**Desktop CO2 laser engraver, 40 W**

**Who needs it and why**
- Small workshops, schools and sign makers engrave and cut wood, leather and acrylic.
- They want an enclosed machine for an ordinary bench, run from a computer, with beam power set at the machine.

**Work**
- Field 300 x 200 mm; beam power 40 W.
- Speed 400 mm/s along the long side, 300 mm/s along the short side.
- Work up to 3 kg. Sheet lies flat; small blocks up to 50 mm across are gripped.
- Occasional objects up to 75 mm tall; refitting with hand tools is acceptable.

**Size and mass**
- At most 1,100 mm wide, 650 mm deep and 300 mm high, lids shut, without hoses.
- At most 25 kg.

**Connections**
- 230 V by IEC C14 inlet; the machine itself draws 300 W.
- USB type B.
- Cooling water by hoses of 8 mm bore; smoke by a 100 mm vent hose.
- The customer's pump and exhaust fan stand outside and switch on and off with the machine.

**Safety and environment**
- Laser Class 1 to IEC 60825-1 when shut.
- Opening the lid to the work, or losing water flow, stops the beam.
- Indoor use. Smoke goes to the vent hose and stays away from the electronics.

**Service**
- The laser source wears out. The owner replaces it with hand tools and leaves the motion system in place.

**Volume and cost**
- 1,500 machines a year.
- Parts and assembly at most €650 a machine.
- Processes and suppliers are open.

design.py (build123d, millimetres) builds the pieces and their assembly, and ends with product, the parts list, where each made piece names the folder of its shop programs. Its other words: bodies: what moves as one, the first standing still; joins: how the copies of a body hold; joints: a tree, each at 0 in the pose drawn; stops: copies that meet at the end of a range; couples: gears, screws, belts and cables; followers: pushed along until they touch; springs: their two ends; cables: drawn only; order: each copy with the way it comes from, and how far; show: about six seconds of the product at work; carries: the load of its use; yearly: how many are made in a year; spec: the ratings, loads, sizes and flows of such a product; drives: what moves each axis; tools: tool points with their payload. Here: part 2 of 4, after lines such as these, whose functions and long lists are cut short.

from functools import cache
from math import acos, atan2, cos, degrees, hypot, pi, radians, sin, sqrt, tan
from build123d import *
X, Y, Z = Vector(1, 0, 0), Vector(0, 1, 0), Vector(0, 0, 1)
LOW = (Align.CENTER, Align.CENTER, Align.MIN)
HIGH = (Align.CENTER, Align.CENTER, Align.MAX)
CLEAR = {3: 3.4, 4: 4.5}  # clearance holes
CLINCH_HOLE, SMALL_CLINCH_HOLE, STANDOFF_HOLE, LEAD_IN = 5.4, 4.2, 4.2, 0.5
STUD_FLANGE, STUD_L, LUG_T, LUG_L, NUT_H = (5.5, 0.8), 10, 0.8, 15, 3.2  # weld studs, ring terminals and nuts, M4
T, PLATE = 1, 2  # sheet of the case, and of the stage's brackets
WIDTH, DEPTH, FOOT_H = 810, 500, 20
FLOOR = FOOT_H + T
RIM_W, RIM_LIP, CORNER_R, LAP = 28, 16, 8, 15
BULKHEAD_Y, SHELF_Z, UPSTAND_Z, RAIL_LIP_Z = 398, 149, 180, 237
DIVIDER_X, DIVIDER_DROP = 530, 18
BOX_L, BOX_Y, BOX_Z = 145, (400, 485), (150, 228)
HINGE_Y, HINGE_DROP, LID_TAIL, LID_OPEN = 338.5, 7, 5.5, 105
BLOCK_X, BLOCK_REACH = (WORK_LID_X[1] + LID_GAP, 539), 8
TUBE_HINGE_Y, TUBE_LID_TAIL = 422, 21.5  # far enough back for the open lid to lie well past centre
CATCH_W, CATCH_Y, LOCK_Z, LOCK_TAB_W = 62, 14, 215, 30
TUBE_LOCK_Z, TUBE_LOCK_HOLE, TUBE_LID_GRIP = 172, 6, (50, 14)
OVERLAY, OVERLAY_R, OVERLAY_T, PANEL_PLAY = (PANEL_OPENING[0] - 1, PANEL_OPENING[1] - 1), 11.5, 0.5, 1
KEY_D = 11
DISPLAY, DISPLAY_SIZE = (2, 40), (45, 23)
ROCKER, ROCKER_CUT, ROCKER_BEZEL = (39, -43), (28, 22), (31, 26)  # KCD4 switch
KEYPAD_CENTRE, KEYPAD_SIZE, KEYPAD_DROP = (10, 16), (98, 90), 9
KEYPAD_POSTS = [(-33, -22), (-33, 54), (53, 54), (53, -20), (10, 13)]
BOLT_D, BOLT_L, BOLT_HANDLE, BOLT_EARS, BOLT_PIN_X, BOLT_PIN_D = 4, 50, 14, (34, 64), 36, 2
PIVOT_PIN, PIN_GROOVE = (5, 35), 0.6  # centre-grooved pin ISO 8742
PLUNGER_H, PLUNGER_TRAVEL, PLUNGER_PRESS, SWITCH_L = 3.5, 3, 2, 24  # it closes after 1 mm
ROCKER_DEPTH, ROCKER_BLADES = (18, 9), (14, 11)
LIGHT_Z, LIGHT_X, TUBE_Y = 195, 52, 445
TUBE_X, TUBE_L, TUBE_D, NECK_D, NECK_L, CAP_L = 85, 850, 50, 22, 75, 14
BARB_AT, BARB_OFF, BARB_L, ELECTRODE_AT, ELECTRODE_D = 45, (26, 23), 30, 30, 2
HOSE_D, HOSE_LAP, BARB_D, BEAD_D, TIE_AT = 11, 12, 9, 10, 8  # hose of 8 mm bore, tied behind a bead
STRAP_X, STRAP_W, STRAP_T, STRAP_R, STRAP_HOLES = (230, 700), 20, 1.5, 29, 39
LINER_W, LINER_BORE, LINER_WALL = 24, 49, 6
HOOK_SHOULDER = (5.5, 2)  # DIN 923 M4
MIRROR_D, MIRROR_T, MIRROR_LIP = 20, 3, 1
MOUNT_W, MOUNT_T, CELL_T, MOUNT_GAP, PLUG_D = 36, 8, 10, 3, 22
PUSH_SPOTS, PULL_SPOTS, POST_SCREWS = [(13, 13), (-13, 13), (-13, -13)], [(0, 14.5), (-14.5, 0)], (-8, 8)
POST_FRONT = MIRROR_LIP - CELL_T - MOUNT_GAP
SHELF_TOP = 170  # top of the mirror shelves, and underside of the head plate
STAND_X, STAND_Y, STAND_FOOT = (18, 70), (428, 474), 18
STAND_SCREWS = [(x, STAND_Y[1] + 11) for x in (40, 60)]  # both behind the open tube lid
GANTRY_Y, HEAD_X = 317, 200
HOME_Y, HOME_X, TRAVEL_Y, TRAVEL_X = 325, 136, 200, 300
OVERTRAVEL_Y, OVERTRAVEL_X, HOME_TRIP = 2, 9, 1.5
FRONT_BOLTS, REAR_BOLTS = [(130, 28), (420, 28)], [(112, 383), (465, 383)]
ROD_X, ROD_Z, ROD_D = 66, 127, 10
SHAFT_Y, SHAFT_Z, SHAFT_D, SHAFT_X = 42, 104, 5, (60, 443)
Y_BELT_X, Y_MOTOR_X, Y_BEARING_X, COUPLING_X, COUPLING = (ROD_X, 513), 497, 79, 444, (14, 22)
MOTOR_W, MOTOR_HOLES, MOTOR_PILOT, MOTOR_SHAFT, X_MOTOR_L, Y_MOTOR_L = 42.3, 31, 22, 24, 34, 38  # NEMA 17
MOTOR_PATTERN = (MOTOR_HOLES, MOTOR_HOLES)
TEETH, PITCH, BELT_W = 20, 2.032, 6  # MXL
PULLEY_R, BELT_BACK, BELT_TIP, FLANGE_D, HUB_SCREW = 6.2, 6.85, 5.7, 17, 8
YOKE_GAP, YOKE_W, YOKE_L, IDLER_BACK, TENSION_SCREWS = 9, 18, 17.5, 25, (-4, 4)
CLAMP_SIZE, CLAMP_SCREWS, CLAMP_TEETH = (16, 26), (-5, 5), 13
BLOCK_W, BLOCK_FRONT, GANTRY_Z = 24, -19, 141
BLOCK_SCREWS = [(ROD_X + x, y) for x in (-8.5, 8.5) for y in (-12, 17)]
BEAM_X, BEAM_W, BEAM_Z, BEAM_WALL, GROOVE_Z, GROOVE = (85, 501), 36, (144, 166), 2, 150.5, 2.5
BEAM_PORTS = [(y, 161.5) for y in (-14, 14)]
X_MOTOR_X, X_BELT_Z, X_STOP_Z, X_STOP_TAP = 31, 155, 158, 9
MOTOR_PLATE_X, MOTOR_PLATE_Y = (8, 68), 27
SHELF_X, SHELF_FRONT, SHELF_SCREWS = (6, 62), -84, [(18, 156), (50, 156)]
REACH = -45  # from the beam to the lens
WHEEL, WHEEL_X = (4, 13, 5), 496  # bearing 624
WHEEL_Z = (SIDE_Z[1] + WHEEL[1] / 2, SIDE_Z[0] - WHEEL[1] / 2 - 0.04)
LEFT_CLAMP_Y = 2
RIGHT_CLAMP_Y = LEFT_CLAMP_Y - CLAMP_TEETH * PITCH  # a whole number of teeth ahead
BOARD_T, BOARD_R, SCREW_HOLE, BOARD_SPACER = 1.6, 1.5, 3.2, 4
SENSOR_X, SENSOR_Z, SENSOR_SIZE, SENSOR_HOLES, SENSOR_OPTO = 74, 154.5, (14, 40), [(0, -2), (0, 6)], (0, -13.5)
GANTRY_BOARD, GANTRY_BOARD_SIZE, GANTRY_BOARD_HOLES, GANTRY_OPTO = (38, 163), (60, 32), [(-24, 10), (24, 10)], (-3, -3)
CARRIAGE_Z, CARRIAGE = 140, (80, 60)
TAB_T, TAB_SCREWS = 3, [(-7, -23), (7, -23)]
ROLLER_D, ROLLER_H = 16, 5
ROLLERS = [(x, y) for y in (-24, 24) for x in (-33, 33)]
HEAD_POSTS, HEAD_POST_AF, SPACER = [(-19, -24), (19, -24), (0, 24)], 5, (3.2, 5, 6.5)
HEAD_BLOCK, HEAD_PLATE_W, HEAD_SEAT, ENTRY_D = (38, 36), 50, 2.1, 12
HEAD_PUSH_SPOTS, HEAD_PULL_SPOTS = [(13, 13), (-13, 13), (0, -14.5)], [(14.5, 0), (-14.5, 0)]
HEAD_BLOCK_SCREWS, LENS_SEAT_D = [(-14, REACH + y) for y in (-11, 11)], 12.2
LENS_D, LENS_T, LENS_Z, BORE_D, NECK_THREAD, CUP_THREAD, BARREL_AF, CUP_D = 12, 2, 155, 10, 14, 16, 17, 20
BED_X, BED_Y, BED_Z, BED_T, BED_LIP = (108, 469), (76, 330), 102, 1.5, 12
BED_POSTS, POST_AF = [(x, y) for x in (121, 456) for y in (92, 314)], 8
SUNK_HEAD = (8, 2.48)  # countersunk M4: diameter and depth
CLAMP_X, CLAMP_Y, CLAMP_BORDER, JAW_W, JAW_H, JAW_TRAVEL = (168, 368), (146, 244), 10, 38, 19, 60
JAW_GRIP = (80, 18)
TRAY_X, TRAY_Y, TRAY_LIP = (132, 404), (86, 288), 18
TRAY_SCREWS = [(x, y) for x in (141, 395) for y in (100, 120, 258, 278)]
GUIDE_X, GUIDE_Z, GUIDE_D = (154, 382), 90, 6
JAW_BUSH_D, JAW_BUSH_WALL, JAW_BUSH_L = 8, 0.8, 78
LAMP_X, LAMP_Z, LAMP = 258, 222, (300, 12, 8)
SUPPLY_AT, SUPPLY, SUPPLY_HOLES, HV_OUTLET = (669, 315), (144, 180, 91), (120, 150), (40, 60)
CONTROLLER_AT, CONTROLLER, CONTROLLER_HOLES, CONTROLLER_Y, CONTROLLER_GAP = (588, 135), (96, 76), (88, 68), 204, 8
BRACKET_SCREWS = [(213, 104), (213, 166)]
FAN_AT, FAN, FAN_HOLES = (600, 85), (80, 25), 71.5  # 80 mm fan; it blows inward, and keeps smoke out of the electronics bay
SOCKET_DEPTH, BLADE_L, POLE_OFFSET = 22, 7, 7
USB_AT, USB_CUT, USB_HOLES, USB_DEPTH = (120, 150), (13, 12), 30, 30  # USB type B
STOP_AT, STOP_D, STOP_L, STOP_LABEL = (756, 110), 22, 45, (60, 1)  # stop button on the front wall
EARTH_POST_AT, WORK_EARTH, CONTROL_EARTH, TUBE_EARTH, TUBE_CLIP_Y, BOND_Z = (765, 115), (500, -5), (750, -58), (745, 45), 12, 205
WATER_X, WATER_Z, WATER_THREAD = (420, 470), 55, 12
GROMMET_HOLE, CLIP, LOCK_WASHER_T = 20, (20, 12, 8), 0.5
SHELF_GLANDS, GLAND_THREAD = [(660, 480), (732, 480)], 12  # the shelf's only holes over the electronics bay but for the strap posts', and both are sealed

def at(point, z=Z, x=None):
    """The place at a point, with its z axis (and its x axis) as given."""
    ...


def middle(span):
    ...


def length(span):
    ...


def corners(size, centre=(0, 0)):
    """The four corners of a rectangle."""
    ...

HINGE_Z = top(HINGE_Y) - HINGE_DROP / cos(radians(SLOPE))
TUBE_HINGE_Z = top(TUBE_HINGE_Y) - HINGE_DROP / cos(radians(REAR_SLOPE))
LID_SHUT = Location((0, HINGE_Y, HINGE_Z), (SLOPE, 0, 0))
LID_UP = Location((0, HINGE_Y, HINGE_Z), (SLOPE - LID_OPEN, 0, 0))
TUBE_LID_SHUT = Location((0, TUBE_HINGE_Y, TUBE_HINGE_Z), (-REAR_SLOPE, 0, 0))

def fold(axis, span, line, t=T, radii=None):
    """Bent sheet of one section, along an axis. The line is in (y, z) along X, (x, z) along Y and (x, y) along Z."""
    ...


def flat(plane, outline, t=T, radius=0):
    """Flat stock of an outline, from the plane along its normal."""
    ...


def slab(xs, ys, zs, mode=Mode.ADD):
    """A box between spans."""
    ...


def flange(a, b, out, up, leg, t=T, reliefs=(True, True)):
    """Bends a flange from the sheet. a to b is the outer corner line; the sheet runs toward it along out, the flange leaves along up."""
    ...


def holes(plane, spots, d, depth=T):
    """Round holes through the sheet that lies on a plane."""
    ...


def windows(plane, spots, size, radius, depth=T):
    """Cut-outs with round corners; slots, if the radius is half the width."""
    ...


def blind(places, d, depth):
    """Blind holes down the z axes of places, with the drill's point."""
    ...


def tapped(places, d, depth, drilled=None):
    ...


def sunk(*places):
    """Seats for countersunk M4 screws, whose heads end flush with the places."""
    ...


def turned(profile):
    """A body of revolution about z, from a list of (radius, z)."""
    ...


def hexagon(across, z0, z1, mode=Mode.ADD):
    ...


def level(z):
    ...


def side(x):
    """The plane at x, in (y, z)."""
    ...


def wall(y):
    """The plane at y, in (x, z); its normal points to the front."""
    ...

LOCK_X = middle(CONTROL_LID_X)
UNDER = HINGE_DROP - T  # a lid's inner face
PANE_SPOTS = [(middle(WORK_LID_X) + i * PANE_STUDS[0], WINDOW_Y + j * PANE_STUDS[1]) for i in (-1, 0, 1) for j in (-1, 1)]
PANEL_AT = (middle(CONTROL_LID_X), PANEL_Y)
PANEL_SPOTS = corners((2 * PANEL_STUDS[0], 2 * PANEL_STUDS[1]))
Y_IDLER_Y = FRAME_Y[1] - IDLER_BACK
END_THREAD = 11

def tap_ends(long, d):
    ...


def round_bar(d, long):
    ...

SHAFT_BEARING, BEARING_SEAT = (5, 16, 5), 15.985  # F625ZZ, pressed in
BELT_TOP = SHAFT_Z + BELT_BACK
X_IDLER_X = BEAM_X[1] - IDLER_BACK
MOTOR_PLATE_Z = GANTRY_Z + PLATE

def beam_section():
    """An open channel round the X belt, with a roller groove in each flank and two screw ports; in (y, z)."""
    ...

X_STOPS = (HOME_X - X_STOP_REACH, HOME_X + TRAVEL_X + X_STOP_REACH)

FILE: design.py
def make_beam():
    with BuildPart() as beam:
        extrude(Plane.YZ * beam_section(), amount=length(BEAM_X), dir=X)
        for x in (0, length(BEAM_X)):
            holes(side(x), BEAM_PORTS, 3, END_THREAD)
        holes(wall(BEAM_W / 2), [(x - BEAM_X[0], X_STOP_Z) for x in X_STOPS], 3, X_STOP_TAP)
    return beam.part


def make_left_end_plate():
    """Stands on the bushing block and carries the beam's left end."""
    with BuildPart() as plate:
        fold("Y", (-21, 23), [(ROD_X - BLOCK_W / 2 - 1, GANTRY_Z), (BEAM_X[0], GANTRY_Z), (BEAM_X[0], BEAM_Z[1] + 1)], PLATE)
        holes(level(GANTRY_Z), BLOCK_SCREWS, CLEAR[3], PLATE)
        holes(side(BEAM_X[0]), BEAM_PORTS, CLEAR[3], PLATE)
        windows(side(BEAM_X[0]), [(0, X_BELT_Z)], (19, 9), 2, PLATE)
    return plate.part


def make_right_end_plate():
    """Carries the beam's right end, its two wheels, the X idler and the clamp of the right Y belt."""
    x, tab = BEAM_X[1], (RIGHT_CLAMP_Y - CLAMP_SIZE[1] / 2, RIGHT_CLAMP_Y + CLAMP_SIZE[1] / 2)
    outline = [(-20, BEAM_Z[1] + 1), (-20, GANTRY_Z), (tab[0], BELT_TOP + 14), (tab[0], BELT_TOP + 5), (tab[1], BELT_TOP + 5), (tab[1], BELT_TOP + 7),
        (-9, BELT_TOP + 7), (-9, WHEEL_Z[1] - 8), (10, WHEEL_Z[1] - 8), (20, GANTRY_Z), (20, BEAM_Z[1] + 1)]
    with BuildPart() as plate:
        flat(side(x), outline, PLATE)
        fold("Y", tab, [(x, BELT_TOP + 6), (x, BELT_TOP), (Y_BELT_X[1] + 9, BELT_TOP)], PLATE)
        holes(side(x), BEAM_PORTS + [(y, X_BELT_Z) for y in TENSION_SCREWS], CLEAR[3], PLATE)
        holes(side(x), [(0, WHEEL_Z[0])], 4.2, PLATE)
        windows(side(x), [(0, WHEEL_Z[1])], (4.2, 6), 2.1, PLATE)  # the lower wheel is pushed up to the side member, then clamped
        holes(level(BELT_TOP), [(Y_BELT_X[1] + dx, RIGHT_CLAMP_Y) for dx in CLAMP_SCREWS], SCREW_HOLE, PLATE)
    return plate.part


X_MOTOR_SCREWS = corners(MOTOR_PATTERN, (X_MOTOR_X, 0))
SENSOR_SCREWS = [(SENSOR_X + x, SENSOR_Z + z) for x, z in SENSOR_HOLES]
GANTRY_BOARD_SCREWS = [(GANTRY_BOARD[0] - x, GANTRY_BOARD[1] + z) for x, z in GANTRY_BOARD_HOLES]


def make_motor_plate():
    """Carries the X motor; its front wall takes the mirror shelf and the X sensor, its rear wall the gantry board."""
    y, z = MOTOR_PLATE_Y, MOTOR_PLATE_Z
    with BuildPart() as plate:
        fold("X", MOTOR_PLATE_X, [(-y, SHELF_TOP - 5), (-y, z), (y, z), (y, GANTRY_BOARD_SCREWS[0][1] + 5)], PLATE)
        slab((MOTOR_PLATE_X[1], SENSOR_X + 6), (-y, PLATE - y), (z + 5, SHELF_TOP - 5))
        holes(level(z), [(X_MOTOR_X, 0)], MOTOR_PILOT + 0.3, PLATE)
        holes(level(z), X_MOTOR_SCREWS + BLOCK_SCREWS[:2], CLEAR[3], PLATE)
        holes(wall(-y), SHELF_SCREWS, SMALL_CLINCH_HOLE, PLATE)
        windows(wall(-y), SENSOR_SCREWS, (CLEAR[3], 5), CLEAR[3] / 2, PLATE)  # the sensor is set to the height of the carriage's finger
        holes(wall(y), GANTRY_BOARD_SCREWS, SMALL_CLINCH_HOLE, PLATE)
    return plate.part


MIRROR_1 = at((LIGHT_X, TUBE_Y, LIGHT_Z), X - Y, X + Y)
MIRROR_2 = at((LIGHT_X, REACH, LIGHT_Z), X + Y, Y - X)


def post_feet(mirror):
    """Where a mirror post's two screws pass through its shelf."""
    return [tuple((mirror * Pos(x, 0, POST_FRONT - MOUNT_T / 2)).position)[:2] for x in POST_SCREWS]


def make_mirror_shelf():
    with BuildPart() as shelf:
        fold("X", SHELF_X, [(SHELF_FRONT, SHELF_TOP), (-MOTOR_PLATE_Y, SHELF_TOP), (-MOTOR_PLATE_Y, SHELF_TOP - 20)], -PLATE)
        windows(wall(-MOTOR_PLATE_Y), SHELF_SCREWS, (7, CLEAR[3]), CLEAR[3] / 2, PLATE)
        holes(level(SHELF_TOP), post_feet(MIRROR_2), CLEAR[3], PLATE)
    return shelf.part


def make_mirror_stand():
    """Carries mirror 1 on the tube shelf."""
    (y0, y1), foot = STAND_Y, SHELF_Z + PLATE
    with BuildPart() as stand:
        fold("X", STAND_X, [(y0 - STAND_FOOT, foot), (y0, foot), (y0, SHELF_TOP), (y1, SHELF_TOP), (y1, foot), (y1 + STAND_FOOT, foot)], -PLATE)
        windows(level(SHELF_Z), STAND_SCREWS, (10, CLEAR[4]), CLEAR[4] / 2, PLATE)
        holes(level(SHELF_TOP), post_feet(MIRROR_1), CLEAR[3], PLATE)
    return stand.part


# ---- Mirror mounts, drawn from the middle of the mirror's face, with z toward the light

POST_Y = (SHELF_TOP - LIGHT_Z, MOUNT_W / 2)
MOUNT_BACK = MIRROR_LIP - CELL_T
APERTURE_D, SEAT_D, SEAT_H, SCREW_SEAT, POST_THREAD = 17, 20.2, 1.5, 1, 7
CELL_THREAD_L = 6  # to the tap's tip: 4 mm are full thread, and the plug enters 3.7
PLUG_WAY = PLUG_D + 1


def make_mirror_post():
    """Plug and mirror come out through its middle, and the setting stays."""
    with BuildPart() as post:
        slab((-MOUNT_W / 2, MOUNT_W / 2), POST_Y, (POST_FRONT - MOUNT_T, POST_FRONT))
        holes(level(POST_FRONT), [(0, 0)], PLUG_WAY, MOUNT_T)
        holes(level(POST_FRONT), PUSH_SPOTS, 3, MOUNT_T)
        holes(level(POST_FRONT), PULL_SPOTS, CLEAR[3], MOUNT_T)
        tapped([at((x, POST_Y[0], POST_FRONT - MOUNT_T / 2), -Y) for x in POST_SCREWS], 3, POST_THREAD)
    return post.part


def mirror_cell():
    """A square plate with the mirror's seat and the M22 x 1 thread of its plug."""
    slab((-MOUNT_W / 2, MOUNT_W / 2), (-MOUNT_W / 2, MOUNT_W / 2), (MOUNT_BACK, MIRROR_LIP))
    for d, z in ((APERTURE_D, MIRROR_LIP), (SEAT_D, 0), (PLUG_D - 1, -SEAT_H), (PLUG_D, MOUNT_BACK + CELL_THREAD_L)):
        with Locations((0, 0, z)):
            Cylinder(d / 2, CELL_T, align=HIGH, mode=Mode.SUBTRACT)


def make_tilting_plate():
    with BuildPart() as plate:
        mirror_cell()
        holes(level(MOUNT_BACK), PULL_SPOTS, 3, CELL_T)
        with Locations(*[(x, y, MOUNT_BACK) for x, y in PUSH_SPOTS]):
            Cylinder(CLEAR[3] / 2, SCREW_SEAT, align=LOW, mode=Mode.SUBTRACT)
    return plate.part


def make_head_mirror_plate():
    """Stands on the head block's slope by three adjusting screws, whose nuts jam on its back; two sprung screws pull it down."""
    with BuildPart() as plate:
        mirror_cell()
        holes(level(MOUNT_BACK), HEAD_PUSH_SPOTS, 3, CELL_T)
        holes(level(MOUNT_BACK), HEAD_PULL_SPOTS, CLEAR[3], CELL_T)
    return plate.part


PLUG_L, PLUG_NOSE, PLUG_PINS, PIN_HOLE = 7, (19, 2.3), (-6, 6), (2.5, 2.5)


def make_mirror_plug():
    """Presses on the mirror's back; turned by a pin spanner."""
    r, (nose, nose_l) = PLUG_D / 2, PLUG_NOSE
    with BuildPart() as plug:
        turned([(0, 0), (nose / 2, 0), (nose / 2, -nose_l + 0.5), (r - 0.5, -nose_l + 0.5), (r, -nose_l), (r, -PLUG_L), (0, -PLUG_L)])
        blind([at((x, 0, -PLUG_L), -Z) for x in PLUG_PINS], *PIN_HOLE)
    return plug.part


# ---- Head, drawn from the lens axis in x and the middle of the beam in y

HEAD_BASE = SHELF_TOP + PLATE
MIRROR_3 = at((0, REACH, LIGHT_Z), -X - Z, Y)
X_FLAG_Y = -MOTOR_PLATE_Y - BOARD_SPACER - BOARD_T - 6.4
NECK_DEPTH, HEAD_THREAD, HEAD_DRILL = 8, 8, 10


def make_carriage():
    """Runs under the beam; the belt tab stands up through its window, and its finger enters the home sensor."""
    half, (x, y) = CLAMP_SIZE[1] / 2, (CARRIAGE[0] / 2, CARRIAGE[1] / 2)
    tip, top_z = SENSOR_X - (HOME_X - OVERTRAVEL_X + HOME_TRIP), CARRIAGE_Z + PLATE
    outline = [(x, -y), (x, y), (-x, y), (-x, X_FLAG_Y + 3), (tip, X_FLAG_Y + 3), (tip, X_FLAG_Y - 4), (-x, X_FLAG_Y - 8), (14 - x, X_FLAG_Y - 8),
        (24 - x, -y)]
    with BuildPart() as carriage:
        flat(level(CARRIAGE_Z), outline, PLATE, 2)
        windows(level(top_z), [(0, -5)], (2 * half + 4, 18), 1, PLATE)
        holes(level(top_z), HEAD_POSTS + ROLLERS[2:] + TAB_SCREWS, CLEAR[3], PLATE)
        windows(level(top_z), ROLLERS[:2], (CLEAR[3], 5), CLEAR[3] / 2, PLATE)  # the front rollers are pushed home, then clamped
    return carriage.part


def make_belt_tab():
    """Takes the X belt's ends. With two screws undone it drops out under the carriage, where its clamp can be reached"""
    half, foot, y = CLAMP_SIZE[1] / 2, CARRIAGE_Z - TAB_T, TAB_SCREWS[1][1] - 5
    with BuildPart() as tab:
        fold("X", (-half, half), [(y, foot), (-BELT_BACK, foot), (-BELT_BACK, X_BELT_Z + CLAMP_SIZE[0] / 2)], TAB_T)
        holes(level(foot), TAB_SCREWS, 3, TAB_T)
        holes(wall(-BELT_BACK), [(0, X_BELT_Z + z) for z in CLAMP_SCREWS], 3, TAB_T)
    return tab.part


def make_head_plate():
    half, front = HEAD_PLATE_W / 2, REACH - HEAD_BLOCK[1] / 2 - 2
    with BuildPart() as plate:
        flat(level(SHELF_TOP), [(-half, front), (half, front), (half, -17), (6, 32), (-6, 32), (-half, -17)], PLATE, 3)
        holes(level(SHELF_TOP), [(0, REACH)], NECK_THREAD + 0.3, PLATE)
        holes(level(SHELF_TOP), HEAD_BLOCK_SCREWS, SCREW_HOLE, PLATE)
        windows(level(SHELF_TOP), HEAD_POSTS, (CLEAR[3], 7), CLEAR[3] / 2, PLATE)
        holes(level(SHELF_TOP), TAB_SCREWS, CLEAR[4], PLATE)  # a key reaches the belt tab's screws
    return plate.part


HEAD_PEAK = LIGHT_Z - HEAD_SEAT * sqrt(2)  # where the slope crosses the lens axis
HEAD_SLOPE = MIRROR_3 * Pos(0, 0, HEAD_SEAT) * Rot(180, 0, 0)


def make_head_block():
    """Light enters from the left and leaves downward; mirror 3 stands on the slope. Two screws in its base keep it facing mirror 2."""
    half = HEAD_BLOCK[0] / 2
    with BuildPart() as block:
        flat(wall(REACH + HEAD_BLOCK[1] / 2), [(-half, HEAD_BASE), (half, HEAD_BASE), (half, HEAD_PEAK - half), (-half, HEAD_PEAK + half)],
            HEAD_BLOCK[1])
        holes(side(0), [(REACH, LIGHT_Z)], ENTRY_D, half)
        holes(level(HEAD_BASE), [(0, REACH)], NECK_THREAD - 1, 2 * half)
        holes(level(HEAD_BASE), [(0, REACH)], NECK_THREAD, NECK_DEPTH)
        tapped([HEAD_SLOPE * Pos(*spot) for spot in HEAD_PULL_SPOTS], 3, HEAD_THREAD, HEAD_DRILL)
        tapped([at((x, y, HEAD_BASE), -Z) for x, y in HEAD_BLOCK_SCREWS], 3, HEAD_THREAD, HEAD_DRILL)
    return block.part


LOWER_THREAD, UPPER_THREAD, RELIEF = (LENS_Z + LENS_T + 3, LENS_Z + LENS_T + 6), (HEAD_BASE, HEAD_BASE + 5), (0.75, 2)


def lens_tube_profile():
    """(radius, z) from the lens upward: nose, M16 x 1 for the cup, barrel out to beyond its corners, M14 x 1 for the head block."""
    (z0, z1), (z2, z3), (deep, wide), cup, neck, barrel = LOWER_THREAD, UPPER_THREAD, RELIEF, CUP_THREAD / 2, NECK_THREAD / 2, BARREL_AF / 2 + 2
    return [(cup - 1, LENS_Z + LENS_T), (cup - 1, z0 - 1), (cup, z0), (cup, z1), (cup - deep, z1), (cup - deep, z1 + wide), (barrel, z1 + wide),
            (barrel, z2 - wide), (neck - deep, z2 - wide), (neck - deep, z2), (neck, z2), (neck, z3), (neck - deep, z3 + deep)]


def make_lens_tube():
    """Turned from hexagon bar: a spanner tightens it, and holds it while the cup comes off."""
    profile = lens_tube_profile()
    with BuildPart() as tube:
        turned([(BORE_D / 2, profile[0][1]), *profile, (BORE_D / 2, profile[-1][1])])
        hexagon(BARREL_AF, profile[0][1], profile[-1][1], Mode.INTERSECT)
    return tube.part


CUP_Z, CUP_SEAT = (LENS_Z - 1.5, LENS_Z + 8.5), 1
CUP_THREAD_L = 6  # to the tap's tip: 4 mm are full thread, and the lens tube enters 3.5


def make_lens_cup():
    (z0, z1), r, seat = CUP_Z, CUP_D / 2, LENS_SEAT_D / 2
    with BuildPart() as cup:
        turned([(BORE_D / 2, z0), (r, z0), (r, z1 - 0.5), (r - 0.5, z1), (CUP_THREAD / 2, z1), (CUP_THREAD / 2, z1 - CUP_THREAD_L),
            (CUP_THREAD / 2 - 0.5, z1 - CUP_THREAD_L),
                (CUP_THREAD / 2 - 0.5, LENS_Z + CUP_SEAT), (seat, LENS_Z + CUP_SEAT), (seat, LENS_Z), (BORE_D / 2, LENS_Z)])
    return cup.part


# ---- Bed with its clamp

TRAY_Z = BED_Z - BED_T
BED_POST_L, TUBE_POST_L, GUIDE_L = TRAY_Z - FLOOR, LIGHT_Z - STRAP_T - SHELF_Z, length(TRAY_Y) - 2 * T
JAW_Y = (CLAMP_Y[1] - JAW_W, CLAMP_Y[1])


def make_bed():
    """Nothing stands above its face: its studs and screws are flush, and so is the jaw."""
    (x0, x1), lip = BED_X, BED_Z - BED_LIP
    with BuildPart() as bed:
        fold("Y", BED_Y, [(x0, lip), (x0, BED_Z), (x1, BED_Z), (x1, lip)], -BED_T)
        windows(level(BED_Z), [(middle(CLAMP_X), middle(CLAMP_Y))], (length(CLAMP_X) + 2 * CLAMP_BORDER, length(CLAMP_Y) + 2 * CLAMP_BORDER),
            2, BED_T)
        sunk(*[(x, y, BED_Z) for x, y in BED_POSTS])
        holes(level(BED_Z), TRAY_SCREWS, 3, BED_T)
    return bed.part


def make_clamp_frame():
    """Lies under the bed's opening; a flange in its own opening is the fixed jaw, and its lips carry the guide rods."""
    (y0, y1), lip = TRAY_Y, TRAY_Z - TRAY_LIP
    with BuildPart() as frame:
        fold("X", TRAY_X, [(y0, lip), (y0, TRAY_Z), (y1, TRAY_Z), (y1, lip)], -T)
        windows(level(TRAY_Z), [(middle(CLAMP_X), middle(CLAMP_Y))], (length(CLAMP_X) + 3, length(CLAMP_Y)), 0.5)
        flange(*[(x, CLAMP_Y[1], TRAY_Z) for x in (CLAMP_X[0] - 0.5, CLAMP_X[1] + 0.5)], -Y, -Z, TRAY_LIP)
        holes(level(TRAY_Z), TRAY_SCREWS, CLEAR[3])
        for y in TRAY_Y:
            holes(wall(y), [(x, GUIDE_Z) for x in GUIDE_X], CLEAR[3])
    return frame.part


def make_clamp_jaw():
    """A channel that slides on two rods; pulled forward by its finger slot, it springs back against the work."""
    (y0, y1), play = JAW_Y, GUIDE_D + 0.3
    with BuildPart() as jaw:
        fold("X", CLAMP_X, [(y0, BED_Z - JAW_H), (y0, BED_Z), (y1, BED_Z), (y1, BED_Z - JAW_H)], -BED_T)
        for y in (y0, y1 - BED_T):
            slab((GUIDE_X[0] - 8, GUIDE_X[1] + 8), (y, y + BED_T), (BED_Z - JAW_H, GUIDE_Z + 7))
            holes(wall(y), [(GUIDE_X[0], GUIDE_Z)], JAW_BUSH_D + 0.1, BED_T)
            windows(wall(y), [(GUIDE_X[1], GUIDE_Z)], (play + 1.5, play), play / 2, BED_T)  # the right rod only carries it
        windows(level(BED_Z), [(middle(CLAMP_X), middle(JAW_Y))], JAW_GRIP, JAW_GRIP[1] / 2, BED_T)
    return jaw.part


def make_jaw_bush():
    """Guides the jaw on the left rod, and is long enough to keep it from racking on work that lies off centre"""
    with BuildPart() as bush:
        Cylinder(JAW_BUSH_D / 2, JAW_BUSH_L, align=LOW)
        Hole(JAW_BUSH_D / 2 - JAW_BUSH_WALL)
    return bush.part


def make_guide_rod():
    """Guides the jaw and one of its springs"""
    with BuildPart() as rod:
        round_bar(GUIDE_D, GUIDE_L)
        tap_ends(GUIDE_L, 3)
    return rod.part


def hex_post(long, *seats):
    with BuildPart() as post:
        hexagon(POST_AF, 0, long)
        tap_ends(long, 4)
        if seats:
            sunk(*seats)
    return post.part


def make_bed_post():
    """Stays on the floor when the bed comes out; the screw's head is deeper than the bed, and clears the post by 0.2 mm"""
    return hex_post(BED_POST_L, (0, 0, BED_POST_L + BED_T - 0.2))


# ---- Tube mounts and electronics


def make_tube_post():
    return hex_post(TUBE_POST_L)


def make_tube_strap():
    """Half a clamp. The upper one hooks sideways under a shoulder screw that stays in, so that only the rear screw is undone to change the tube."""
    r, lean, ear, hook = STRAP_R, radians(10), STRAP_HOLES + 7, HOOK_SHOULDER[0] + 0.3
    with BuildPart() as strap:
        fold("X", (-STRAP_W / 2, STRAP_W / 2), [(-ear, 0), (-r / cos(lean), 0), (0, r / sin(lean)), (r / cos(lean), 0), (ear, 0)], STRAP_T,
            [STRAP_T, r, STRAP_T])
        holes(Plane.XY, [(0, STRAP_HOLES)], CLEAR[4], STRAP_T)
        windows(Plane.XY, [(-STRAP_W / 2, -STRAP_HOLES)], (STRAP_W + hook, hook), hook / 2, STRAP_T)
    return strap.part


def make_tube_liner():
    """Soft closed-cell silicone sponge. The shut straps squeeze it by a third, with about 70 N; on tubes of 48 to 52 mm, by 17 to 50 %."""
    with BuildPart() as liner:
        Cylinder(LINER_BORE / 2 + LINER_WALL, LINER_W)
        Hole(LINER_BORE / 2)
    return liner.part


CONTROLLER_POSTS = corners(CONTROLLER_HOLES, CONTROLLER_AT)


def make_controller_bracket():
    x, half, t = DIVIDER_X + T, CONTROLLER[1] / 2 + 3, BED_T
    with BuildPart() as bracket:
        fold("Z", (CONTROLLER_AT[1] - half, CONTROLLER_AT[1] + half),
            [(x, BRACKET_SCREWS[0][0] + 9), (x, CONTROLLER_Y - t), (CONTROLLER_AT[0] + CONTROLLER[0] / 2 + 3, CONTROLLER_Y - t)], t)
        holes(side(x), BRACKET_SCREWS, CLEAR[4], t)
        holes(wall(CONTROLLER_Y), CONTROLLER_POSTS, STANDOFF_HOLE, t)
    return bracket.part


# Sockets, from the middle of each board
CONTROLLER_SOCKETS = {"flat": (-28, -33), "y motor": (-7, -32), "power": (8, -32), "fan": (21, -32), "lamp": (31, -32), "usb": (37.5, 15)}
GANTRY_SOCKETS, SENSOR_SOCKET, KEYPAD_SOCKET = {"flat": (18, 0), "x motor": (8, 10), "x sensor": (-10, 10)}, (0, 15), (25, 36)
FLAT_CLAMP_AT, FLAT_CLAMP = (GANTRY_SOCKETS["flat"][0], -11.5), (20, 8, 4)
KEYPAD_HOLES = [(x - KEYPAD_CENTRE[0], y - KEYPAD_CENTRE[1]) for x, y in KEYPAD_POSTS]


def circuit_board(size, spots):
    with BuildPart() as board:
        with BuildSketch():
            RectangleRounded(*size, BOARD_R)
        extrude(amount=BOARD_T)
        holes(Plane.XY, spots, SCREW_HOLE, BOARD_T)
    return board.part


def make_controller_board():
    return circuit_board(CONTROLLER, corners(CONTROLLER_HOLES))


def make_keypad_board():
    return circuit_board(KEYPAD_SIZE, KEYPAD_HOLES)


def make_gantry_board():
    return circuit_board(GANTRY_BOARD_SIZE, GANTRY_BOARD_HOLES)


def make_sensor_board():
    return circuit_board(SENSOR_SIZE, SENSOR_HOLES)


# ---- Bought parts


def shank(d, long, point=0.12):
    return [(d / 2, 0), (d / 2, -long + point * d), (d / 2 - point * d, -long), (0, -long)]


def cross_recess(d, z):
    with Locations((0, 0, z)):
        Box(0.95 * d, 0.22 * d, 0.4 * d, align=HIGH, mode=Mode.SUBTRACT)
        Box(0.22 * d, 0.95 * d, 0.4 * d, align=HIGH, mode=Mode.SUBTRACT)


@cache
def make_pan_screw(d, long):
    """ISO 7045"""
    r, h = {3: (2.8, 2.4), 4: (4, 3.1)}[d]
    with BuildPart() as screw:
        turned([(0, h), (0.6 * r, h), (r, 0.45 * h), (r, 0), *shank(d, long)])
        cross_recess(d, h)
    return screw.part


@cache
def make_tapping_screw(d, long):
    r, h = 0.95 * d, 0.83 * d
    with BuildPart() as screw:
        turned([(0, h), (0.66 * r, h), (r, 0.57 * h), (r, 0), (d / 2, 0), (d / 2, 0.8 * d - long), (0.1 * d, -long), (0, -long)])
        cross_recess(d, h)
    return screw.part


@cache
def make_cap_screw(d, long):
    """ISO 4762"""
    r, key = {3: (2.75, 2.5), 4: (3.5, 3)}[d]
    with BuildPart() as screw:
        turned([(0, d), (0.9 * r, d), (r, 0.9 * d), (r, 0), *shank(d, long)])
        hexagon(key, 0.45 * d, d, Mode.SUBTRACT)
    return screw.part


@cache
def make_button_screw(d, long):
    """ISO 7380"""
    r, h = 0.95 * d, 0.55 * d
    with BuildPart() as screw:
        turned([(0, h), (0.42 * r, h), (0.91 * r, 0.4 * h), (r, 0.15 * h), (r, 0), *shank(d, long)])
        hexagon(d / 2 + 0.5, 0.4 * h, h, Mode.SUBTRACT)
    return screw.part


@cache
def make_set_screw():
    """ISO 4026 M3 x 4"""
    with BuildPart() as screw:
        turned([(0, 0), *shank(3, 4)])
        hexagon(1.5, -1.5, 0, Mode.SUBTRACT)
    return screw.part


@cache
def make_sunk_screw():
    """ISO 10642 M4 x 10; drawn from its flush face"""
    r, deep = SUNK_HEAD[0] / 2, SUNK_HEAD[1]
    with BuildPart() as screw:
        turned([(0, 0), (r, 0), (r, r - 2 - deep), (2, -deep), *shank(4, 10)[1:]])
        hexagon(2.5, -1.5, 0, Mode.SUBTRACT)
    return screw.part


THUMB_L, SHOULDER_L = 20, 3


@cache
def make_thumb_screw():
    """Brass, M3, with a knurled head"""
    with BuildPart() as screw:
        turned([(0, 5), (3.6, 5), (4, 4.6), (4, 1.5), (2.5, 1.5), (2.5, 0), *shank(3, THUMB_L)])
    return screw.part


@cache
def make_pivot_screw():
    """Shoulder 5 mm, thread M4; drawn from the shoulder's seat"""
    with BuildPart() as screw:
        turned([(0, SHOULDER_L + 3), (4, SHOULDER_L + 3), (4, SHOULDER_L), (2.5, SHOULDER_L), (2.5, 0), *shank(4, 5)])
        hexagon(3, SHOULDER_L + 1, SHOULDER_L + 3, Mode.SUBTRACT)
    return screw.part


@cache
def make_hook_screw():
    """DIN 923 M4; drawn from the shoulder's seat"""
    d, long = HOOK_SHOULDER
    with BuildPart() as screw:
        turned([(0, long + 2.4), (4.25, long + 2.4), (4.25, long), (d / 2, long), (d / 2, 0), *shank(4, 6)])
        slab((-5, 5), (-0.6, 0.6), (long + 1.2, long + 2.4), Mode.SUBTRACT)
    return screw.part


@cache
def make_gland():
    """M12 x 1.5, for leads of 3 to 6.5 mm"""
    with BuildPart() as gland:
        turned([(0, -8), (GLAND_THREAD / 2, -8), (GLAND_THREAD / 2, 5.5), (8.35, 5.5), (8.35, 16), (7.95, 17), (6, 22), (0, 22)])
        hexagon(15, 0, 3.5)
        Hole(3.25)
    return gland.part


@cache
def make_nut(d, across, high):
    with BuildPart() as nut:
        hexagon(across, 0, high)
        Hole(d / 2)
    return nut.part


FLANGE_NUT_H = 4.5


@cache
def make_flange_nut():
    """M4, with a plain flange"""
    with BuildPart() as nut:
        turned([(0, 0), (5, 0), (5, 0.8), (3.4, 1.5), (0, 1.5)])
        hexagon(7, 0, FLANGE_NUT_H)
        Hole(2)
    return nut.part


@cache
def make_ring(bore, outside, high):
    """Washers, spacers, standoffs and bearing rings."""
    with BuildPart() as ring:
        Cylinder(outside / 2, high, align=LOW)
        Hole(bore / 2)
    return ring.part


@cache
def make_disc(d, high):
    """Mirrors, the lens and pins."""
    with BuildPart() as disc:
        Cylinder(d / 2, high, align=LOW)
    return disc.part


@cache
def make_turned(*profile):
    """Any round bought part, from its section."""
    with BuildPart() as part:
        turned(profile)
    return part.part


CLINCH_NUT = ((2, -0.9), (2.7, -0.9), (2.7, 0), (3.95, 0), (3.95, 2), (2, 2))
SMALL_CLINCH_NUT = ((1.5, -0.9), (2.1, -0.9), (2.1, 0), (3.15, 0), (3.15, 1.5), (1.5, 1.5))
WELD_STUD = ((0, 0), (STUD_FLANGE[0] / 2, 0), (STUD_FLANGE[0] / 2, STUD_FLANGE[1]), (2, STUD_FLANGE[1]), (2, STUD_L), (0, STUD_L))
RUBBER_FOOT = ((2.25, 0), (11, 0), (9.5, 2 - FOOT_H), (8, -FOOT_H), (5, -FOOT_H), (5, -6), (2.25, -6))
GROMMET = ((7.5, -2), (11, -2), (11.5, 0), (GROMMET_HOLE / 2, 0), (GROMMET_HOLE / 2, T), (13, T), (13, T + 2), (7.5, T + 2))
HOLE_PLUG = ((0, 3), (5, 3), (6.5, 1.5), (6.5, 0), (5, 0), (5, -PLATE), (5.5, -PLATE), (4.5, -PLATE - 2), (0, -PLATE - 2))
FLANGED_RING = ((4.3, 0), (SHAFT_BEARING[1] / 2 + 1, 0), (SHAFT_BEARING[1] / 2 + 1, 1), (SHAFT_BEARING[1] / 2, 1),
    (SHAFT_BEARING[1] / 2, SHAFT_BEARING[2]), (4.3, SHAFT_BEARING[2]))
ROLLER_TYRE = ((2.65, -1.9), (5, -1.9), (5, -ROLLER_H / 2), (5.98, -ROLLER_H / 2), (ROLLER_D / 2, -0.48), (ROLLER_D / 2, 0.48), (5.98, ROLLER_H / 2),
    (5, ROLLER_H / 2), (5, 1.9), (2.65, 1.9))


def barb_section(root, tip):
    """The section of a hose barb, from its root to its bore at the tip."""
    ridge = tip + (4 if tip < root else -4)
    return (BARB_D / 2, root), (BARB_D / 2, ridge), (BEAD_D / 2, ridge), (3.8, tip), (2.5, tip)


WATER_PASSAGE = (*barb_section(-10, -26)[::-1], (WATER_THREAD / 2, -10), (WATER_THREAD / 2, 0))
WATER_INLET = (*WATER_PASSAGE, (9, 0), (9, 6), *barb_section(6, 20))
FLOW_SWITCH = (*WATER_PASSAGE, (12, 0), (12, 36), (9, 40), *barb_section(40, 54))
STOP_BODY = ((0, -STOP_L), (STOP_D / 2 - 0.5, -STOP_L), (STOP_D / 2 - 0.5, -12), (STOP_D / 2, -12), (STOP_D / 2, 0), (15, 0), (15, 9), (0, 9))
STOP_HEAD = ((0, 9), (10, 9), (10, 15), (20, 18), (20, 22), (16, 26), (0, 27))
EARTH_POST = ((0, -10), (2, -10), (2, 0), (6, 0), (6, 3), (4, 3), (4, 6), (6, 6), (6, 16), (0, 16))
SWITCH_BODY = ((0, -SWITCH_L), (3.5, -SWITCH_L), (3.5, -9), (4, -9), (4, 0), (5, 0), (5, 0.8), (2.05, 0.8), (2.05, -9), (0, -9))
TUBE_CAP = ((4, 0), (NECK_D / 2 + 1, 0), (NECK_D / 2 + 1, CAP_L), (0, CAP_L), (0, CAP_L - 3), (4, CAP_L - 3))


@cache
def make_ring_terminal():
    with BuildPart() as lug:
        Cylinder(4, LUG_T, align=LOW)
        slab((3, 9), (-2, 2), (0, LUG_T))
        slab((7, LUG_L), (-2, 2), (0, 4))
        Hole(2.15)
    return lug.part


XH_PITCH, XH_HIGH = 2.5, 9.8  # JST XH, mated


@cache
def make_header(ways):
    """Its two slots take the plug one way round only."""
    half = XH_PITCH * ways / 2
    with BuildPart() as header:
        Box(2 * half + 2.4, 5.75, 7, align=LOW)
        slab((-half - 0.4, half + 0.4), (-2.1, 2.1), (2, 7), Mode.SUBTRACT)
        with Locations((1 - half, -2.5, 3), (half - 1, -2.5, 3)):
            Box(1.2, 1, 4, align=LOW, mode=Mode.SUBTRACT)
    return header.part


@cache
def make_plug(ways):
    half = XH_PITCH * ways / 2
    with BuildPart() as plug:
        slab((-half - 0.35, half + 0.35), (-2.05, 2.05), (2, XH_HIGH))
        slab((-half - 1.15, half + 1.15), (-2.05, 2.85), (XH_HIGH - 1, XH_HIGH))
        with Locations((1 - half, -2.3, 3.2), (half - 1, -2.3, 3.2)):
            Box(1, 0.8, 5, align=LOW)
    return plug.part


@cache
def make_cable_clip():
    """A self-adhesive clamp; the wires pass along y."""
    wide, deep, high = CLIP
    with BuildPart() as clip:
        Box(wide + 8, deep + 4, 1, align=LOW)
        Box(wide + 2.4, deep, high + 1.2, align=LOW)
        slab((-wide / 2, wide / 2), (-deep, deep), (1, high), Mode.SUBTRACT)
    return clip.part


def make_flat_clamp():
    """Self-adhesive; its sprung bar grips a flat cable that passes along y."""
    with BuildPart() as clamp:
        Box(*FLAT_CLAMP, align=LOW)
        slab((-6.5, 6.5), (-FLAT_CLAMP[1], FLAT_CLAMP[1]), (0.5, 1.5), Mode.SUBTRACT)
    return clamp.part


@cache
def make_hose_tie():
    """A cable tie round a hose on its barb; it is drawn with the hose's wall that it squeezes"""
    r = BARB_D / 2 + 1.2
    with BuildPart() as tie:
        Cylinder(r + 1, 3.6)
        slab((r, r + 4), (-2.5, 2.5), (-2.5, 2.5))
        Hole(BARB_D / 2)
    return tie.part

@cache
def make_spring_pin():
    """ISO 8752, as it sits in its hole"""
    with BuildPart() as pin:
        Cylinder(BOLT_PIN_D / 2 + 0.02, 8, align=LOW)
        Hole(0.6)
        slab((-0.1, 0.1), (0, BOLT_PIN_D), (0, 8), Mode.SUBTRACT)
    return pin.part


def make_pivot_dowel():
    """ISO 8742, as it sits in its hole: its grooved middle third grips the hinge block, and the lids turn on its smooth ends"""
    d, long = PIVOT_PIN
    with BuildPart() as pin:
        round_bar(d, long)
        with Locations((0, 0, long / 2)):
            Cylinder(d / 2 + 0.02, long / 3)
            with PolarLocations(d / 2, 3):
                Box(PIN_GROOVE, PIN_GROOVE, long / 3, rotation=(0, 0, 45), mode=Mode.SUBTRACT)
    return pin.part


@cache
def make_stator(long):
    """A NEMA 17 stepper's case, from its mounting face, with its socket."""
    with BuildPart() as motor:
        Box(MOTOR_W, MOTOR_W, long, align=HIGH)
        chamfer(motor.edges().filter_by(Axis.Z), 4)
        Cylinder(MOTOR_PILOT / 2, 2, align=LOW)
        slab((-8, 8), (MOTOR_W / 2, MOTOR_W / 2 + 5), (1 - long, 10 - long))
        Hole(SHAFT_D / 2 + 0.03)
        with Locations((0, 0, -long / 2)):
            Cylinder(13.2, long - 14, mode=Mode.SUBTRACT)
        holes(Plane.XY, corners(MOTOR_PATTERN), 3, 5)
    return motor.part


@cache
def make_rotor(long, rear):
    with BuildPart() as rotor:
        turned([(0, MOTOR_SHAFT), (SHAFT_D / 2, MOTOR_SHAFT), (SHAFT_D / 2, -7.05), (13, -7.05), (13, 7.05 - long), (SHAFT_D / 2, 7.05 - long),
            (SHAFT_D / 2, -long - rear), (0, -long - rear)])
    return rotor.part


def toothed_wheel():
    """Twenty MXL teeth between two flanges, about the belt's middle."""
    with BuildSketch(level(-3.5)) as teeth:
        Circle(PULLEY_R)
        with PolarLocations(PULLEY_R, TEETH):
            Rectangle(1.3, 1, mode=Mode.SUBTRACT)
    extrude(teeth.sketch, amount=7)
    with Locations((0, 0, -3.9), (0, 0, 3.9)):
        Cylinder(FLANGE_D / 2, 0.8)


@cache
def make_pulley():
    with BuildPart() as pulley:
        toothed_wheel()
        with Locations((0, 0, 4.3)):
            Cylinder(7, 7.2, align=LOW)
        Hole(SHAFT_D / 2 + 0.01)
        with Locations(at((0, 0, HUB_SCREW), X)):
            Cylinder(1.5, 8, align=LOW, mode=Mode.SUBTRACT)
    return pulley.part


@cache
def make_idler():
    with BuildPart() as idler:
        toothed_wheel()
        Hole(2.55)
    return idler.part


@cache
def make_belt(span, ends):
    """Round two wheels that stand span apart along x. Its cut ends meet in the clamp; it is drawn closed, with teeth on the straight runs only"""
    first = 7 + (ends + (PITCH - 1.15) / 2 - 7) % PITCH
    count = int((span - 7 - first) / PITCH)
    with BuildPart() as belt:
        with BuildSketch(level(-BELT_W / 2)):
            with Locations((span / 2, 0)):
                SlotCenterToCenter(span, 2 * BELT_BACK)
            with BuildLine():
                run = [(first + k * PITCH + dx, y) for k in range(count)
                    for dx, y in ((0, PULLEY_R), (0.2, BELT_TIP), (0.95, BELT_TIP), (1.15, PULLEY_R))]
                for sign in (-1, 1):
                    Polyline((0, sign * PULLEY_R), *[(x, sign * y) for x, y in run], (span, sign * PULLEY_R))
                ThreePointArc((0, -PULLEY_R), (-PULLEY_R, 0), (0, PULLEY_R))
                ThreePointArc((span, -PULLEY_R), (span + PULLEY_R, 0), (span, PULLEY_R))
            make_face(mode=Mode.SUBTRACT)
        extrude(amount=BELT_W)
    return belt.part


def make_belt_clamp():
    """A toothed MXL clamping plate. It meshes with six teeth of each belt end, and its two lands seat on the piece that the belt pulls"""
    land, tooth, half = BELT_TIP - BELT_BACK, BELT_TIP - PULLEY_R, BELT_W / 2 + 1
    with BuildPart() as clamp:
        slab(*[(-size / 2, size / 2) for size in CLAMP_SIZE], (land, PLATE))
        slab((-half, half), (-CLAMP_SIZE[1], CLAMP_SIZE[1]), (land, 0), Mode.SUBTRACT)
        with BuildSketch(side(-half)) as teeth, GridLocations(PITCH, 1, CLAMP_TEETH, 1):
            Polygon((-0.62, 0), (-0.42, tooth), (0.42, tooth), (0.62, 0), align=None)
        extrude(teeth.sketch, amount=2 * half, dir=X)
        holes(Plane.XY, [(x, 0) for x in CLAMP_SCREWS], SCREW_HOLE, PLATE)
    return clamp.part


@cache
def make_light_barrier():
    """TCST1030"""
    with BuildPart() as barrier:
        Box(8.3, 4.7, 8.2, align=LOW)
        slab((-1.55, 1.55), (-3, 3), (2.4, 9), Mode.SUBTRACT)
    return barrier.part


@cache
def make_key():
    """A tact switch with its round cap."""
    high = KEYPAD_DROP + OVERLAY_T + 1.5
    with BuildPart() as key:
        Box(6, 6, 3.5, align=LOW)
        turned([(0, 3), (1.75, 3), (1.75, 5), (KEY_D / 2, 5), (KEY_D / 2, high - 0.6), (KEY_D / 2 - 1, high), (0, high)])
    return key.part


def make_display():
    """Three digits behind a tinted filter."""
    with BuildPart() as display:
        Box(37.6, 19, 8, align=LOW)
        with BuildSketch(level(8)):
            RectangleRounded(*DISPLAY_SIZE, 1)
        extrude(amount=KEYPAD_DROP + OVERLAY_T - 8)
    return display.part


def make_rocker_case():
    with BuildPart() as case:
        Box(*ROCKER_BEZEL, 3, align=LOW)
        Box(ROCKER_CUT[0] - 0.4, ROCKER_CUT[1] - 0.4, ROCKER_DEPTH[0], align=HIGH)
        for x in (-1, 1):
            slab((x * 13, x * (ROCKER_CUT[0] / 2 + 0.6)), (-4, 4), (-T - 3, -T))
        with Locations(*[(x, y, -ROCKER_DEPTH[0]) for x, y in corners(ROCKER_BLADES)]):
            Box(0.8, 6.3, ROCKER_DEPTH[1], align=HIGH)
        slab((-11, 11), (-9, 9), (-3, 4), Mode.SUBTRACT)
    return case.part


def make_rocker():
    with BuildPart() as rocker:
        flat(wall(8.8), [(-10.8, -3), (10.8, -3), (10.8, 4), (0, 5), (-10, 9.5), (-10.8, 9)], 17.6)
    return rocker.part


def make_laser_tube():
    """Discharge bore, water jacket and gas reservoir with its return coil, two beaded water barbs and two electrodes."""
    r, neck, ends = TUBE_D / 2, NECK_D / 2, (CAP_L, TUBE_L - CAP_L)
    with BuildPart() as tube:
        with BuildSketch() as section:
            with Locations((TUBE_L / 2, r / 2)):
                RectangleRounded(TUBE_L - 2 * NECK_L, r, 10)
                RectangleRounded(TUBE_L - 2 * NECK_L - 3.6, r - 3.6, 8.2, mode=Mode.SUBTRACT)
            with Locations((TUBE_L / 2, neck / 2)):
                Rectangle(length(ends), neck)
            with Locations(*[(NECK_L + 50 + 8 * k, neck + 2) for k in range(6)]):
                Circle(2.5)
            with Locations((TUBE_L / 2, 7.5)):
                Rectangle(length(ends) - 44, 4, mode=Mode.SUBTRACT)
            with Locations((TUBE_L / 2, 0)):
                Rectangle(TUBE_L, 8, mode=Mode.SUBTRACT)
        revolve(axis=Axis.X)
        for x, way in ((BARB_AT, 1), (TUBE_L - BARB_AT, -1)):
            out = Vector(0, *BARB_OFF) * way
            root, elbow = X * x + out.normalized() * 8, X * x + out
            with Locations(at(elbow + X * way * (BARB_L - 2.5), X)):
                Cylinder(BEAD_D / 2, 3)
            for d, mode in ((BARB_D, Mode.ADD), (5, Mode.SUBTRACT)):
                start = root + out.normalized() * 1.6 * (mode == Mode.ADD)
                with BuildLine() as path:
                    FilletPolyline(start, elbow, elbow + X * way * BARB_L, radius=8)
                with BuildSketch(Plane(origin=start, z_dir=out)):
                    Circle(d / 2)
                sweep(path=path.line, mode=mode)
        with Locations(*[at((x, neck - 1, 0), Y) for x in (ELECTRODE_AT, TUBE_L - ELECTRODE_AT)]):
            Cylinder(ELECTRODE_D / 2, 11, align=LOW)
    return tube.part


def make_anode_cover():
    """A silicone boot over the high-voltage joint. Its bore runs past the anode pin, round which the lead's core is wound"""
    with BuildPart() as boot:
        turned([(0, 8), (6.5, 8), (6.5, -22), (2.6, -22), (2.6, ELECTRODE_D), (0, ELECTRODE_D)])
        with Locations(at((0, -3, 0), -Y)):
            Cylinder(ELECTRODE_D / 2, 12, mode=Mode.SUBTRACT)
    return boot.part


TERMINAL_BLOCKS, BLOCK_PITCH, TERMINAL_Z = [(-48, 4), (10, 6), (40, 4)], 5.08, 12  # mains, logic, low voltage: x and ways


def make_supply():
    """High voltage, 24 V and 5 V in one case, with its fan grille up."""
    wide, deep, high = SUPPLY
    with BuildPart() as supply:
        Box(wide, deep, TERMINAL_Z - 5, align=LOW)
        slab((-wide / 2, wide / 2), (15 - deep / 2, deep / 2), (0, high))
        with Locations((30, -35, high)):
            with Locations(*[(9 * i, 9 * j) for i in range(-3, 4) for j in range(-3, 4) if abs(i * j) < 9]):
                Box(7, 7, 12, mode=Mode.SUBTRACT)
            with GridLocations(56, 56, 2, 2):
                Cone(3.5, 2.5, 2, align=LOW)
        with Locations(at((HV_OUTLET[0], deep / 2, HV_OUTLET[1]), Y)):
            Cylinder(6, 10, align=LOW)
        holes(Plane.XY, corners(SUPPLY_HOLES), 4, 6.5)
    return supply.part


@cache
def make_terminal_block(ways):
    with BuildPart() as block:
        Box(BLOCK_PITCH * ways, 14, 14, align=LOW)
        with Locations((0, -2, 14)), GridLocations(BLOCK_PITCH, 1, ways, 1):
            Hole(1.7, 3)
    return block.part


def make_fan():
    size, deep = FAN
    with BuildPart() as fan:
        with BuildSketch():
            RectangleRounded(size, size, 4)
            Circle(size / 2 - 2, mode=Mode.SUBTRACT)
            Circle(16)
        extrude(amount=deep)
        with PolarLocations(0, 4, 45), Locations((27, 0, 1)):
            Box(24, 3, 2)
        with PolarLocations(0, 7), Locations(Location((26, 0, deep / 2 + 1), (50, 0, 0))):
            Box(21, 19, 1)
        holes(Plane.XY, corners((FAN_HOLES, FAN_HOLES)), 3.8, deep)
    return fan.part


@cache
def make_mains_socket(cut, spacing, pins):
    """An IEC 60320 inlet or outlet on a flange."""
    with BuildPart() as socket:
        with BuildSketch():
            RectangleRounded(cut[0] + 3, cut[1] + 3, 3)
            SlotCenterToCenter(spacing, 10)
        extrude(amount=3)
        with BuildSketch():
            RectangleRounded(cut[0] - 0.5, cut[1] - 0.5, 2)
        extrude(amount=-SOCKET_DEPTH)
        contacts = [(-POLE_OFFSET, -2 + 4 * pins), (POLE_OFFSET, -2 + 4 * pins), (0, 2 + 4 * pins)]
        if pins:
            slab((-12, 12), (-3.5, 13), (-13, 3), Mode.SUBTRACT)
            slab((-11, 11), (-12, -6), (2, 3), Mode.SUBTRACT)
        with Locations(*[(x, y, -14) for x, y in contacts]):
            Box(2, 4, 15 if pins else 18, align=LOW, mode=Mode.ADD if pins else Mode.SUBTRACT)
        with Locations(*[(x, y, -SOCKET_DEPTH) for x, y in contacts]):
            Box(0.8, 4.8, BLADE_L, align=HIGH)
        holes(Plane.XY, [(-spacing / 2, 0), (spacing / 2, 0)], 3.2, 3)
    return socket.part


def make_usb_socket():
    """The panel end of a USB type B lead."""
    with BuildPart() as socket:
        with BuildSketch():
            SlotCenterToCenter(USB_HOLES, 10)
            Rectangle(18, 16)
        extrude(amount=-8)
        Box(16, 14, USB_DEPTH, align=HIGH)
        Box(USB_CUT[0] - 1, USB_CUT[1] - 1, T, align=LOW)
        Box(8.5, 7.8, 16, mode=Mode.SUBTRACT)
        holes(Plane.XY, [(-USB_HOLES / 2, 0), (USB_HOLES / 2, 0)], 3, 8)
    return socket.part


def make_lamp():
    with BuildPart() as lamp:
        Box(*LAMP, align=LOW)
        fillet(lamp.edges().filter_by(Axis.X).group_by(Axis.Z)[-1], 4)
    return lamp.part


# ---- Places

CASE, GANTRY, HEAD = Location(), Pos(0, GANTRY_Y, 0), Pos(HEAD_X, GANTRY_Y, 0)
MOUNTS = [MIRROR_1, GANTRY * MIRROR_2]
MIRRORS = [*MOUNTS, HEAD * MIRROR_3]
PANEL_PLACE = LID_SHUT * Pos(*PANEL_AT, UNDER - T)
KEYPAD_Z = T - KEYPAD_DROP
X_MOTOR, Y_MOTOR = GANTRY * Pos(X_MOTOR_X, 0, MOTOR_PLATE_Z), at((Y_MOTOR_X, SHAFT_Y, SHAFT_Z), X, Z)
PULLEYS = [at((Y_BELT_X[0], SHAFT_Y, SHAFT_Z), X, -Y), at((Y_BELT_X[1], SHAFT_Y, SHAFT_Z), -X, -Y),
    GANTRY * Pos(X_MOTOR_X, 0, X_BELT_Z) * Rot(0, 0, 180)]
IDLERS = [at((Y_BELT_X[0], Y_IDLER_Y, SHAFT_Z), -X, Y), at((Y_BELT_X[1], Y_IDLER_Y, SHAFT_Z), X, Y), GANTRY * Pos(X_IDLER_X, 0, X_BELT_Z)]
BELT_CLAMPS = [GANTRY * at((x, y, SHAFT_Z + BELT_TIP), -Z)
    for x, y in zip(Y_BELT_X, (LEFT_CLAMP_Y, RIGHT_CLAMP_Y))] + [HEAD * at((0, -BELT_TIP, X_BELT_Z), Y, Z)]
COUPLING_PLACE = at((COUPLING_X, SHAFT_Y, SHAFT_Z), X, -Y)
WHEELS = [GANTRY * at((WHEEL_X, 0, z), -X) for z in WHEEL_Z]
ROLLER_PLACES = [HEAD * Pos(x, y, GROOVE_Z) for x, y in ROLLERS]
SENSOR_PLACE = GANTRY * at((SENSOR_X, -MOTOR_PLATE_Y - BOARD_SPACER, SENSOR_Z), -Y)
GANTRY_BOARD_PLACE = GANTRY * at((GANTRY_BOARD[0], MOTOR_PLATE_Y + BOARD_SPACER, GANTRY_BOARD[1]), Y, -X)
SMALL_BOARD_HOLES = [SENSOR_PLACE * Pos(*spot) for spot in SENSOR_HOLES] + [GANTRY_BOARD_PLACE * Pos(*spot) for spot in GANTRY_BOARD_HOLES]
CONTROLLER_PLACE = at((CONTROLLER_AT[0], CONTROLLER_Y - CONTROLLER_GAP, CONTROLLER_AT[1]), -Y)
SUPPLY_PLACE = Pos(*SUPPLY_AT, FLOOR)
TUBE = Pos(TUBE_X, TUBE_Y, LIGHT_Z)
# Pivots, each with z toward its lid: work lid right, control lid left and right, tube lid left and right
PIVOTS = [at((BLOCK_X[0], HINGE_Y, HINGE_Z), -X), at((BLOCK_X[1], HINGE_Y, HINGE_Z), X), at((WIDTH - RIM_W, HINGE_Y, HINGE_Z), -X),
          at((RIM_W, TUBE_HINGE_Y, TUBE_HINGE_Z), X), at((WIDTH - RIM_W, TUBE_HINGE_Y, TUBE_HINGE_Z), -X)]
LOCKS = [at((LOCK_X, CATCH_Y, LOCK_Z), -Y), at((WIDTH / 2, DEPTH, TUBE_LOCK_Z), Y)]
FRAME_BOLTS = FRONT_BOLTS + REAR_BOLTS
# One stud for each end of an earth wire, with the piece that it is welded to; x points along the wire
EARTH_STUDS = {
    "inlet": ("Tub-1", at((775, 320, FLOOR), Z, Y)),
    "supply": ("Tub-1", at((640, 100, FLOOR), Z, Y)),
    "to control lid": ("Tub-1", at((762, 300, FLOOR), Z, Y)),
    "to work lid": ("Bulkhead-1", at((WORK_EARTH[0] + 8, BULKHEAD_Y - T, RAIL_LIP_Z - 4), -Y, -X)),
    "to tube lid": ("Bulkhead-1", at((670, BULKHEAD_Y, BOND_Z), Y, Z)),
    "to extension": ("Bulkhead-1", at((765, BULKHEAD_Y, BOND_Z), Y)),
    "control lid": ("Control lid-1", LID_SHUT * at((*CONTROL_EARTH, UNDER), -Z, Y)),
    "work lid": ("Work lid-1", LID_UP * at((*WORK_EARTH, UNDER), -Z, -X)),
    "tube lid": ("Tube lid-1", TUBE_LID_SHUT * at((*TUBE_EARTH, UNDER), -Z, -Y)),
    "extension": ("Extension hood-1", at((WIDTH + 40, BOX_Y[0] + T, BOND_Z), Y, -X)),
}
EARTHS = {**{name: stud * Pos(0, 0, STUD_FLANGE[1] + NUT_H) for name, (_, stud) in EARTH_STUDS.items()},
    "post": at((EARTH_POST_AT[0], DEPTH - T, EARTH_POST_AT[1]), -Y, -Z)}
# The tips of the barbs, each with z along its hose: water inlet, tube in, tube out, flow switch
BARBS = [at((WATER_X[1], DEPTH - T - WATER_INLET[-1][1], WATER_Z), -Y), TUBE * at((TUBE_L - BARB_AT - BARB_L, -BARB_OFF[0], -BARB_OFF[1]), -X, -Z),
         TUBE * at((BARB_AT + BARB_L, *BARB_OFF), X, Y), at((WATER_X[0], DEPTH - T - FLOW_SWITCH[-1][1], WATER_Z), -Y)]
TENSIONERS = [idler * at((YOKE_L, y, 0), X) for idler in IDLERS for y in TENSION_SCREWS]
PANE_PLACES = [LID_UP * at((x, y, UNDER), -Z) for x, y in PANE_SPOTS]
PANEL_PLACES = [PANEL_PLACE * at((x, y, T), -Z) for x, y in PANEL_SPOTS]
KEYPAD_PLACE = PANEL_PLACE * Pos(*KEYPAD_CENTRE, KEYPAD_Z - BOARD_T)
# Sockets by their number of ways, each with its board; z points out of the socket
SOCKETS = {
    2: [("Controller board-1", CONTROLLER_PLACE * Pos(*CONTROLLER_SOCKETS[name], BOARD_T)) for name in ("fan", "lamp")],
    3: [("Gantry board-1", GANTRY_BOARD_PLACE * Pos(*GANTRY_SOCKETS["x sensor"], BOARD_T)),
        ("Sensor board-1", SENSOR_PLACE * Pos(*SENSOR_SOCKET, BOARD_T))],
    4: [("Controller board-1", CONTROLLER_PLACE * Pos(*CONTROLLER_SOCKETS["y motor"], BOARD_T)),
        ("Gantry board-1", GANTRY_BOARD_PLACE * Pos(*GANTRY_SOCKETS["x motor"], BOARD_T)),
        ("Keypad board-1", KEYPAD_PLACE * at((*KEYPAD_SOCKET, 0), -Z))],
    5: [("Controller board-1", CONTROLLER_PLACE * Pos(*CONTROLLER_SOCKETS["power"], BOARD_T))],
}
X_STOP_PLACES = [GANTRY * at((x, BEAM_W / 2, X_STOP_Z), Y) for x in X_STOPS]
HEAD_ADJUSTERS = [MIRRORS[2] * at((x, y, MOUNT_BACK), -Z) for x, y in HEAD_PUSH_SPOTS]
ADJUSTERS = [mount * at((x, y, POST_FRONT - MOUNT_T), -Z) for mount in MOUNTS for x, y in PUSH_SPOTS]
PULLERS = [mount * at((x, y, POST_FRONT - MOUNT_T), -Z) for mount in MOUNTS for x, y in PULL_SPOTS]
PULLERS += [MIRRORS[2] * at((x, y, MOUNT_BACK), -Z) for x, y in HEAD_PULL_SPOTS]
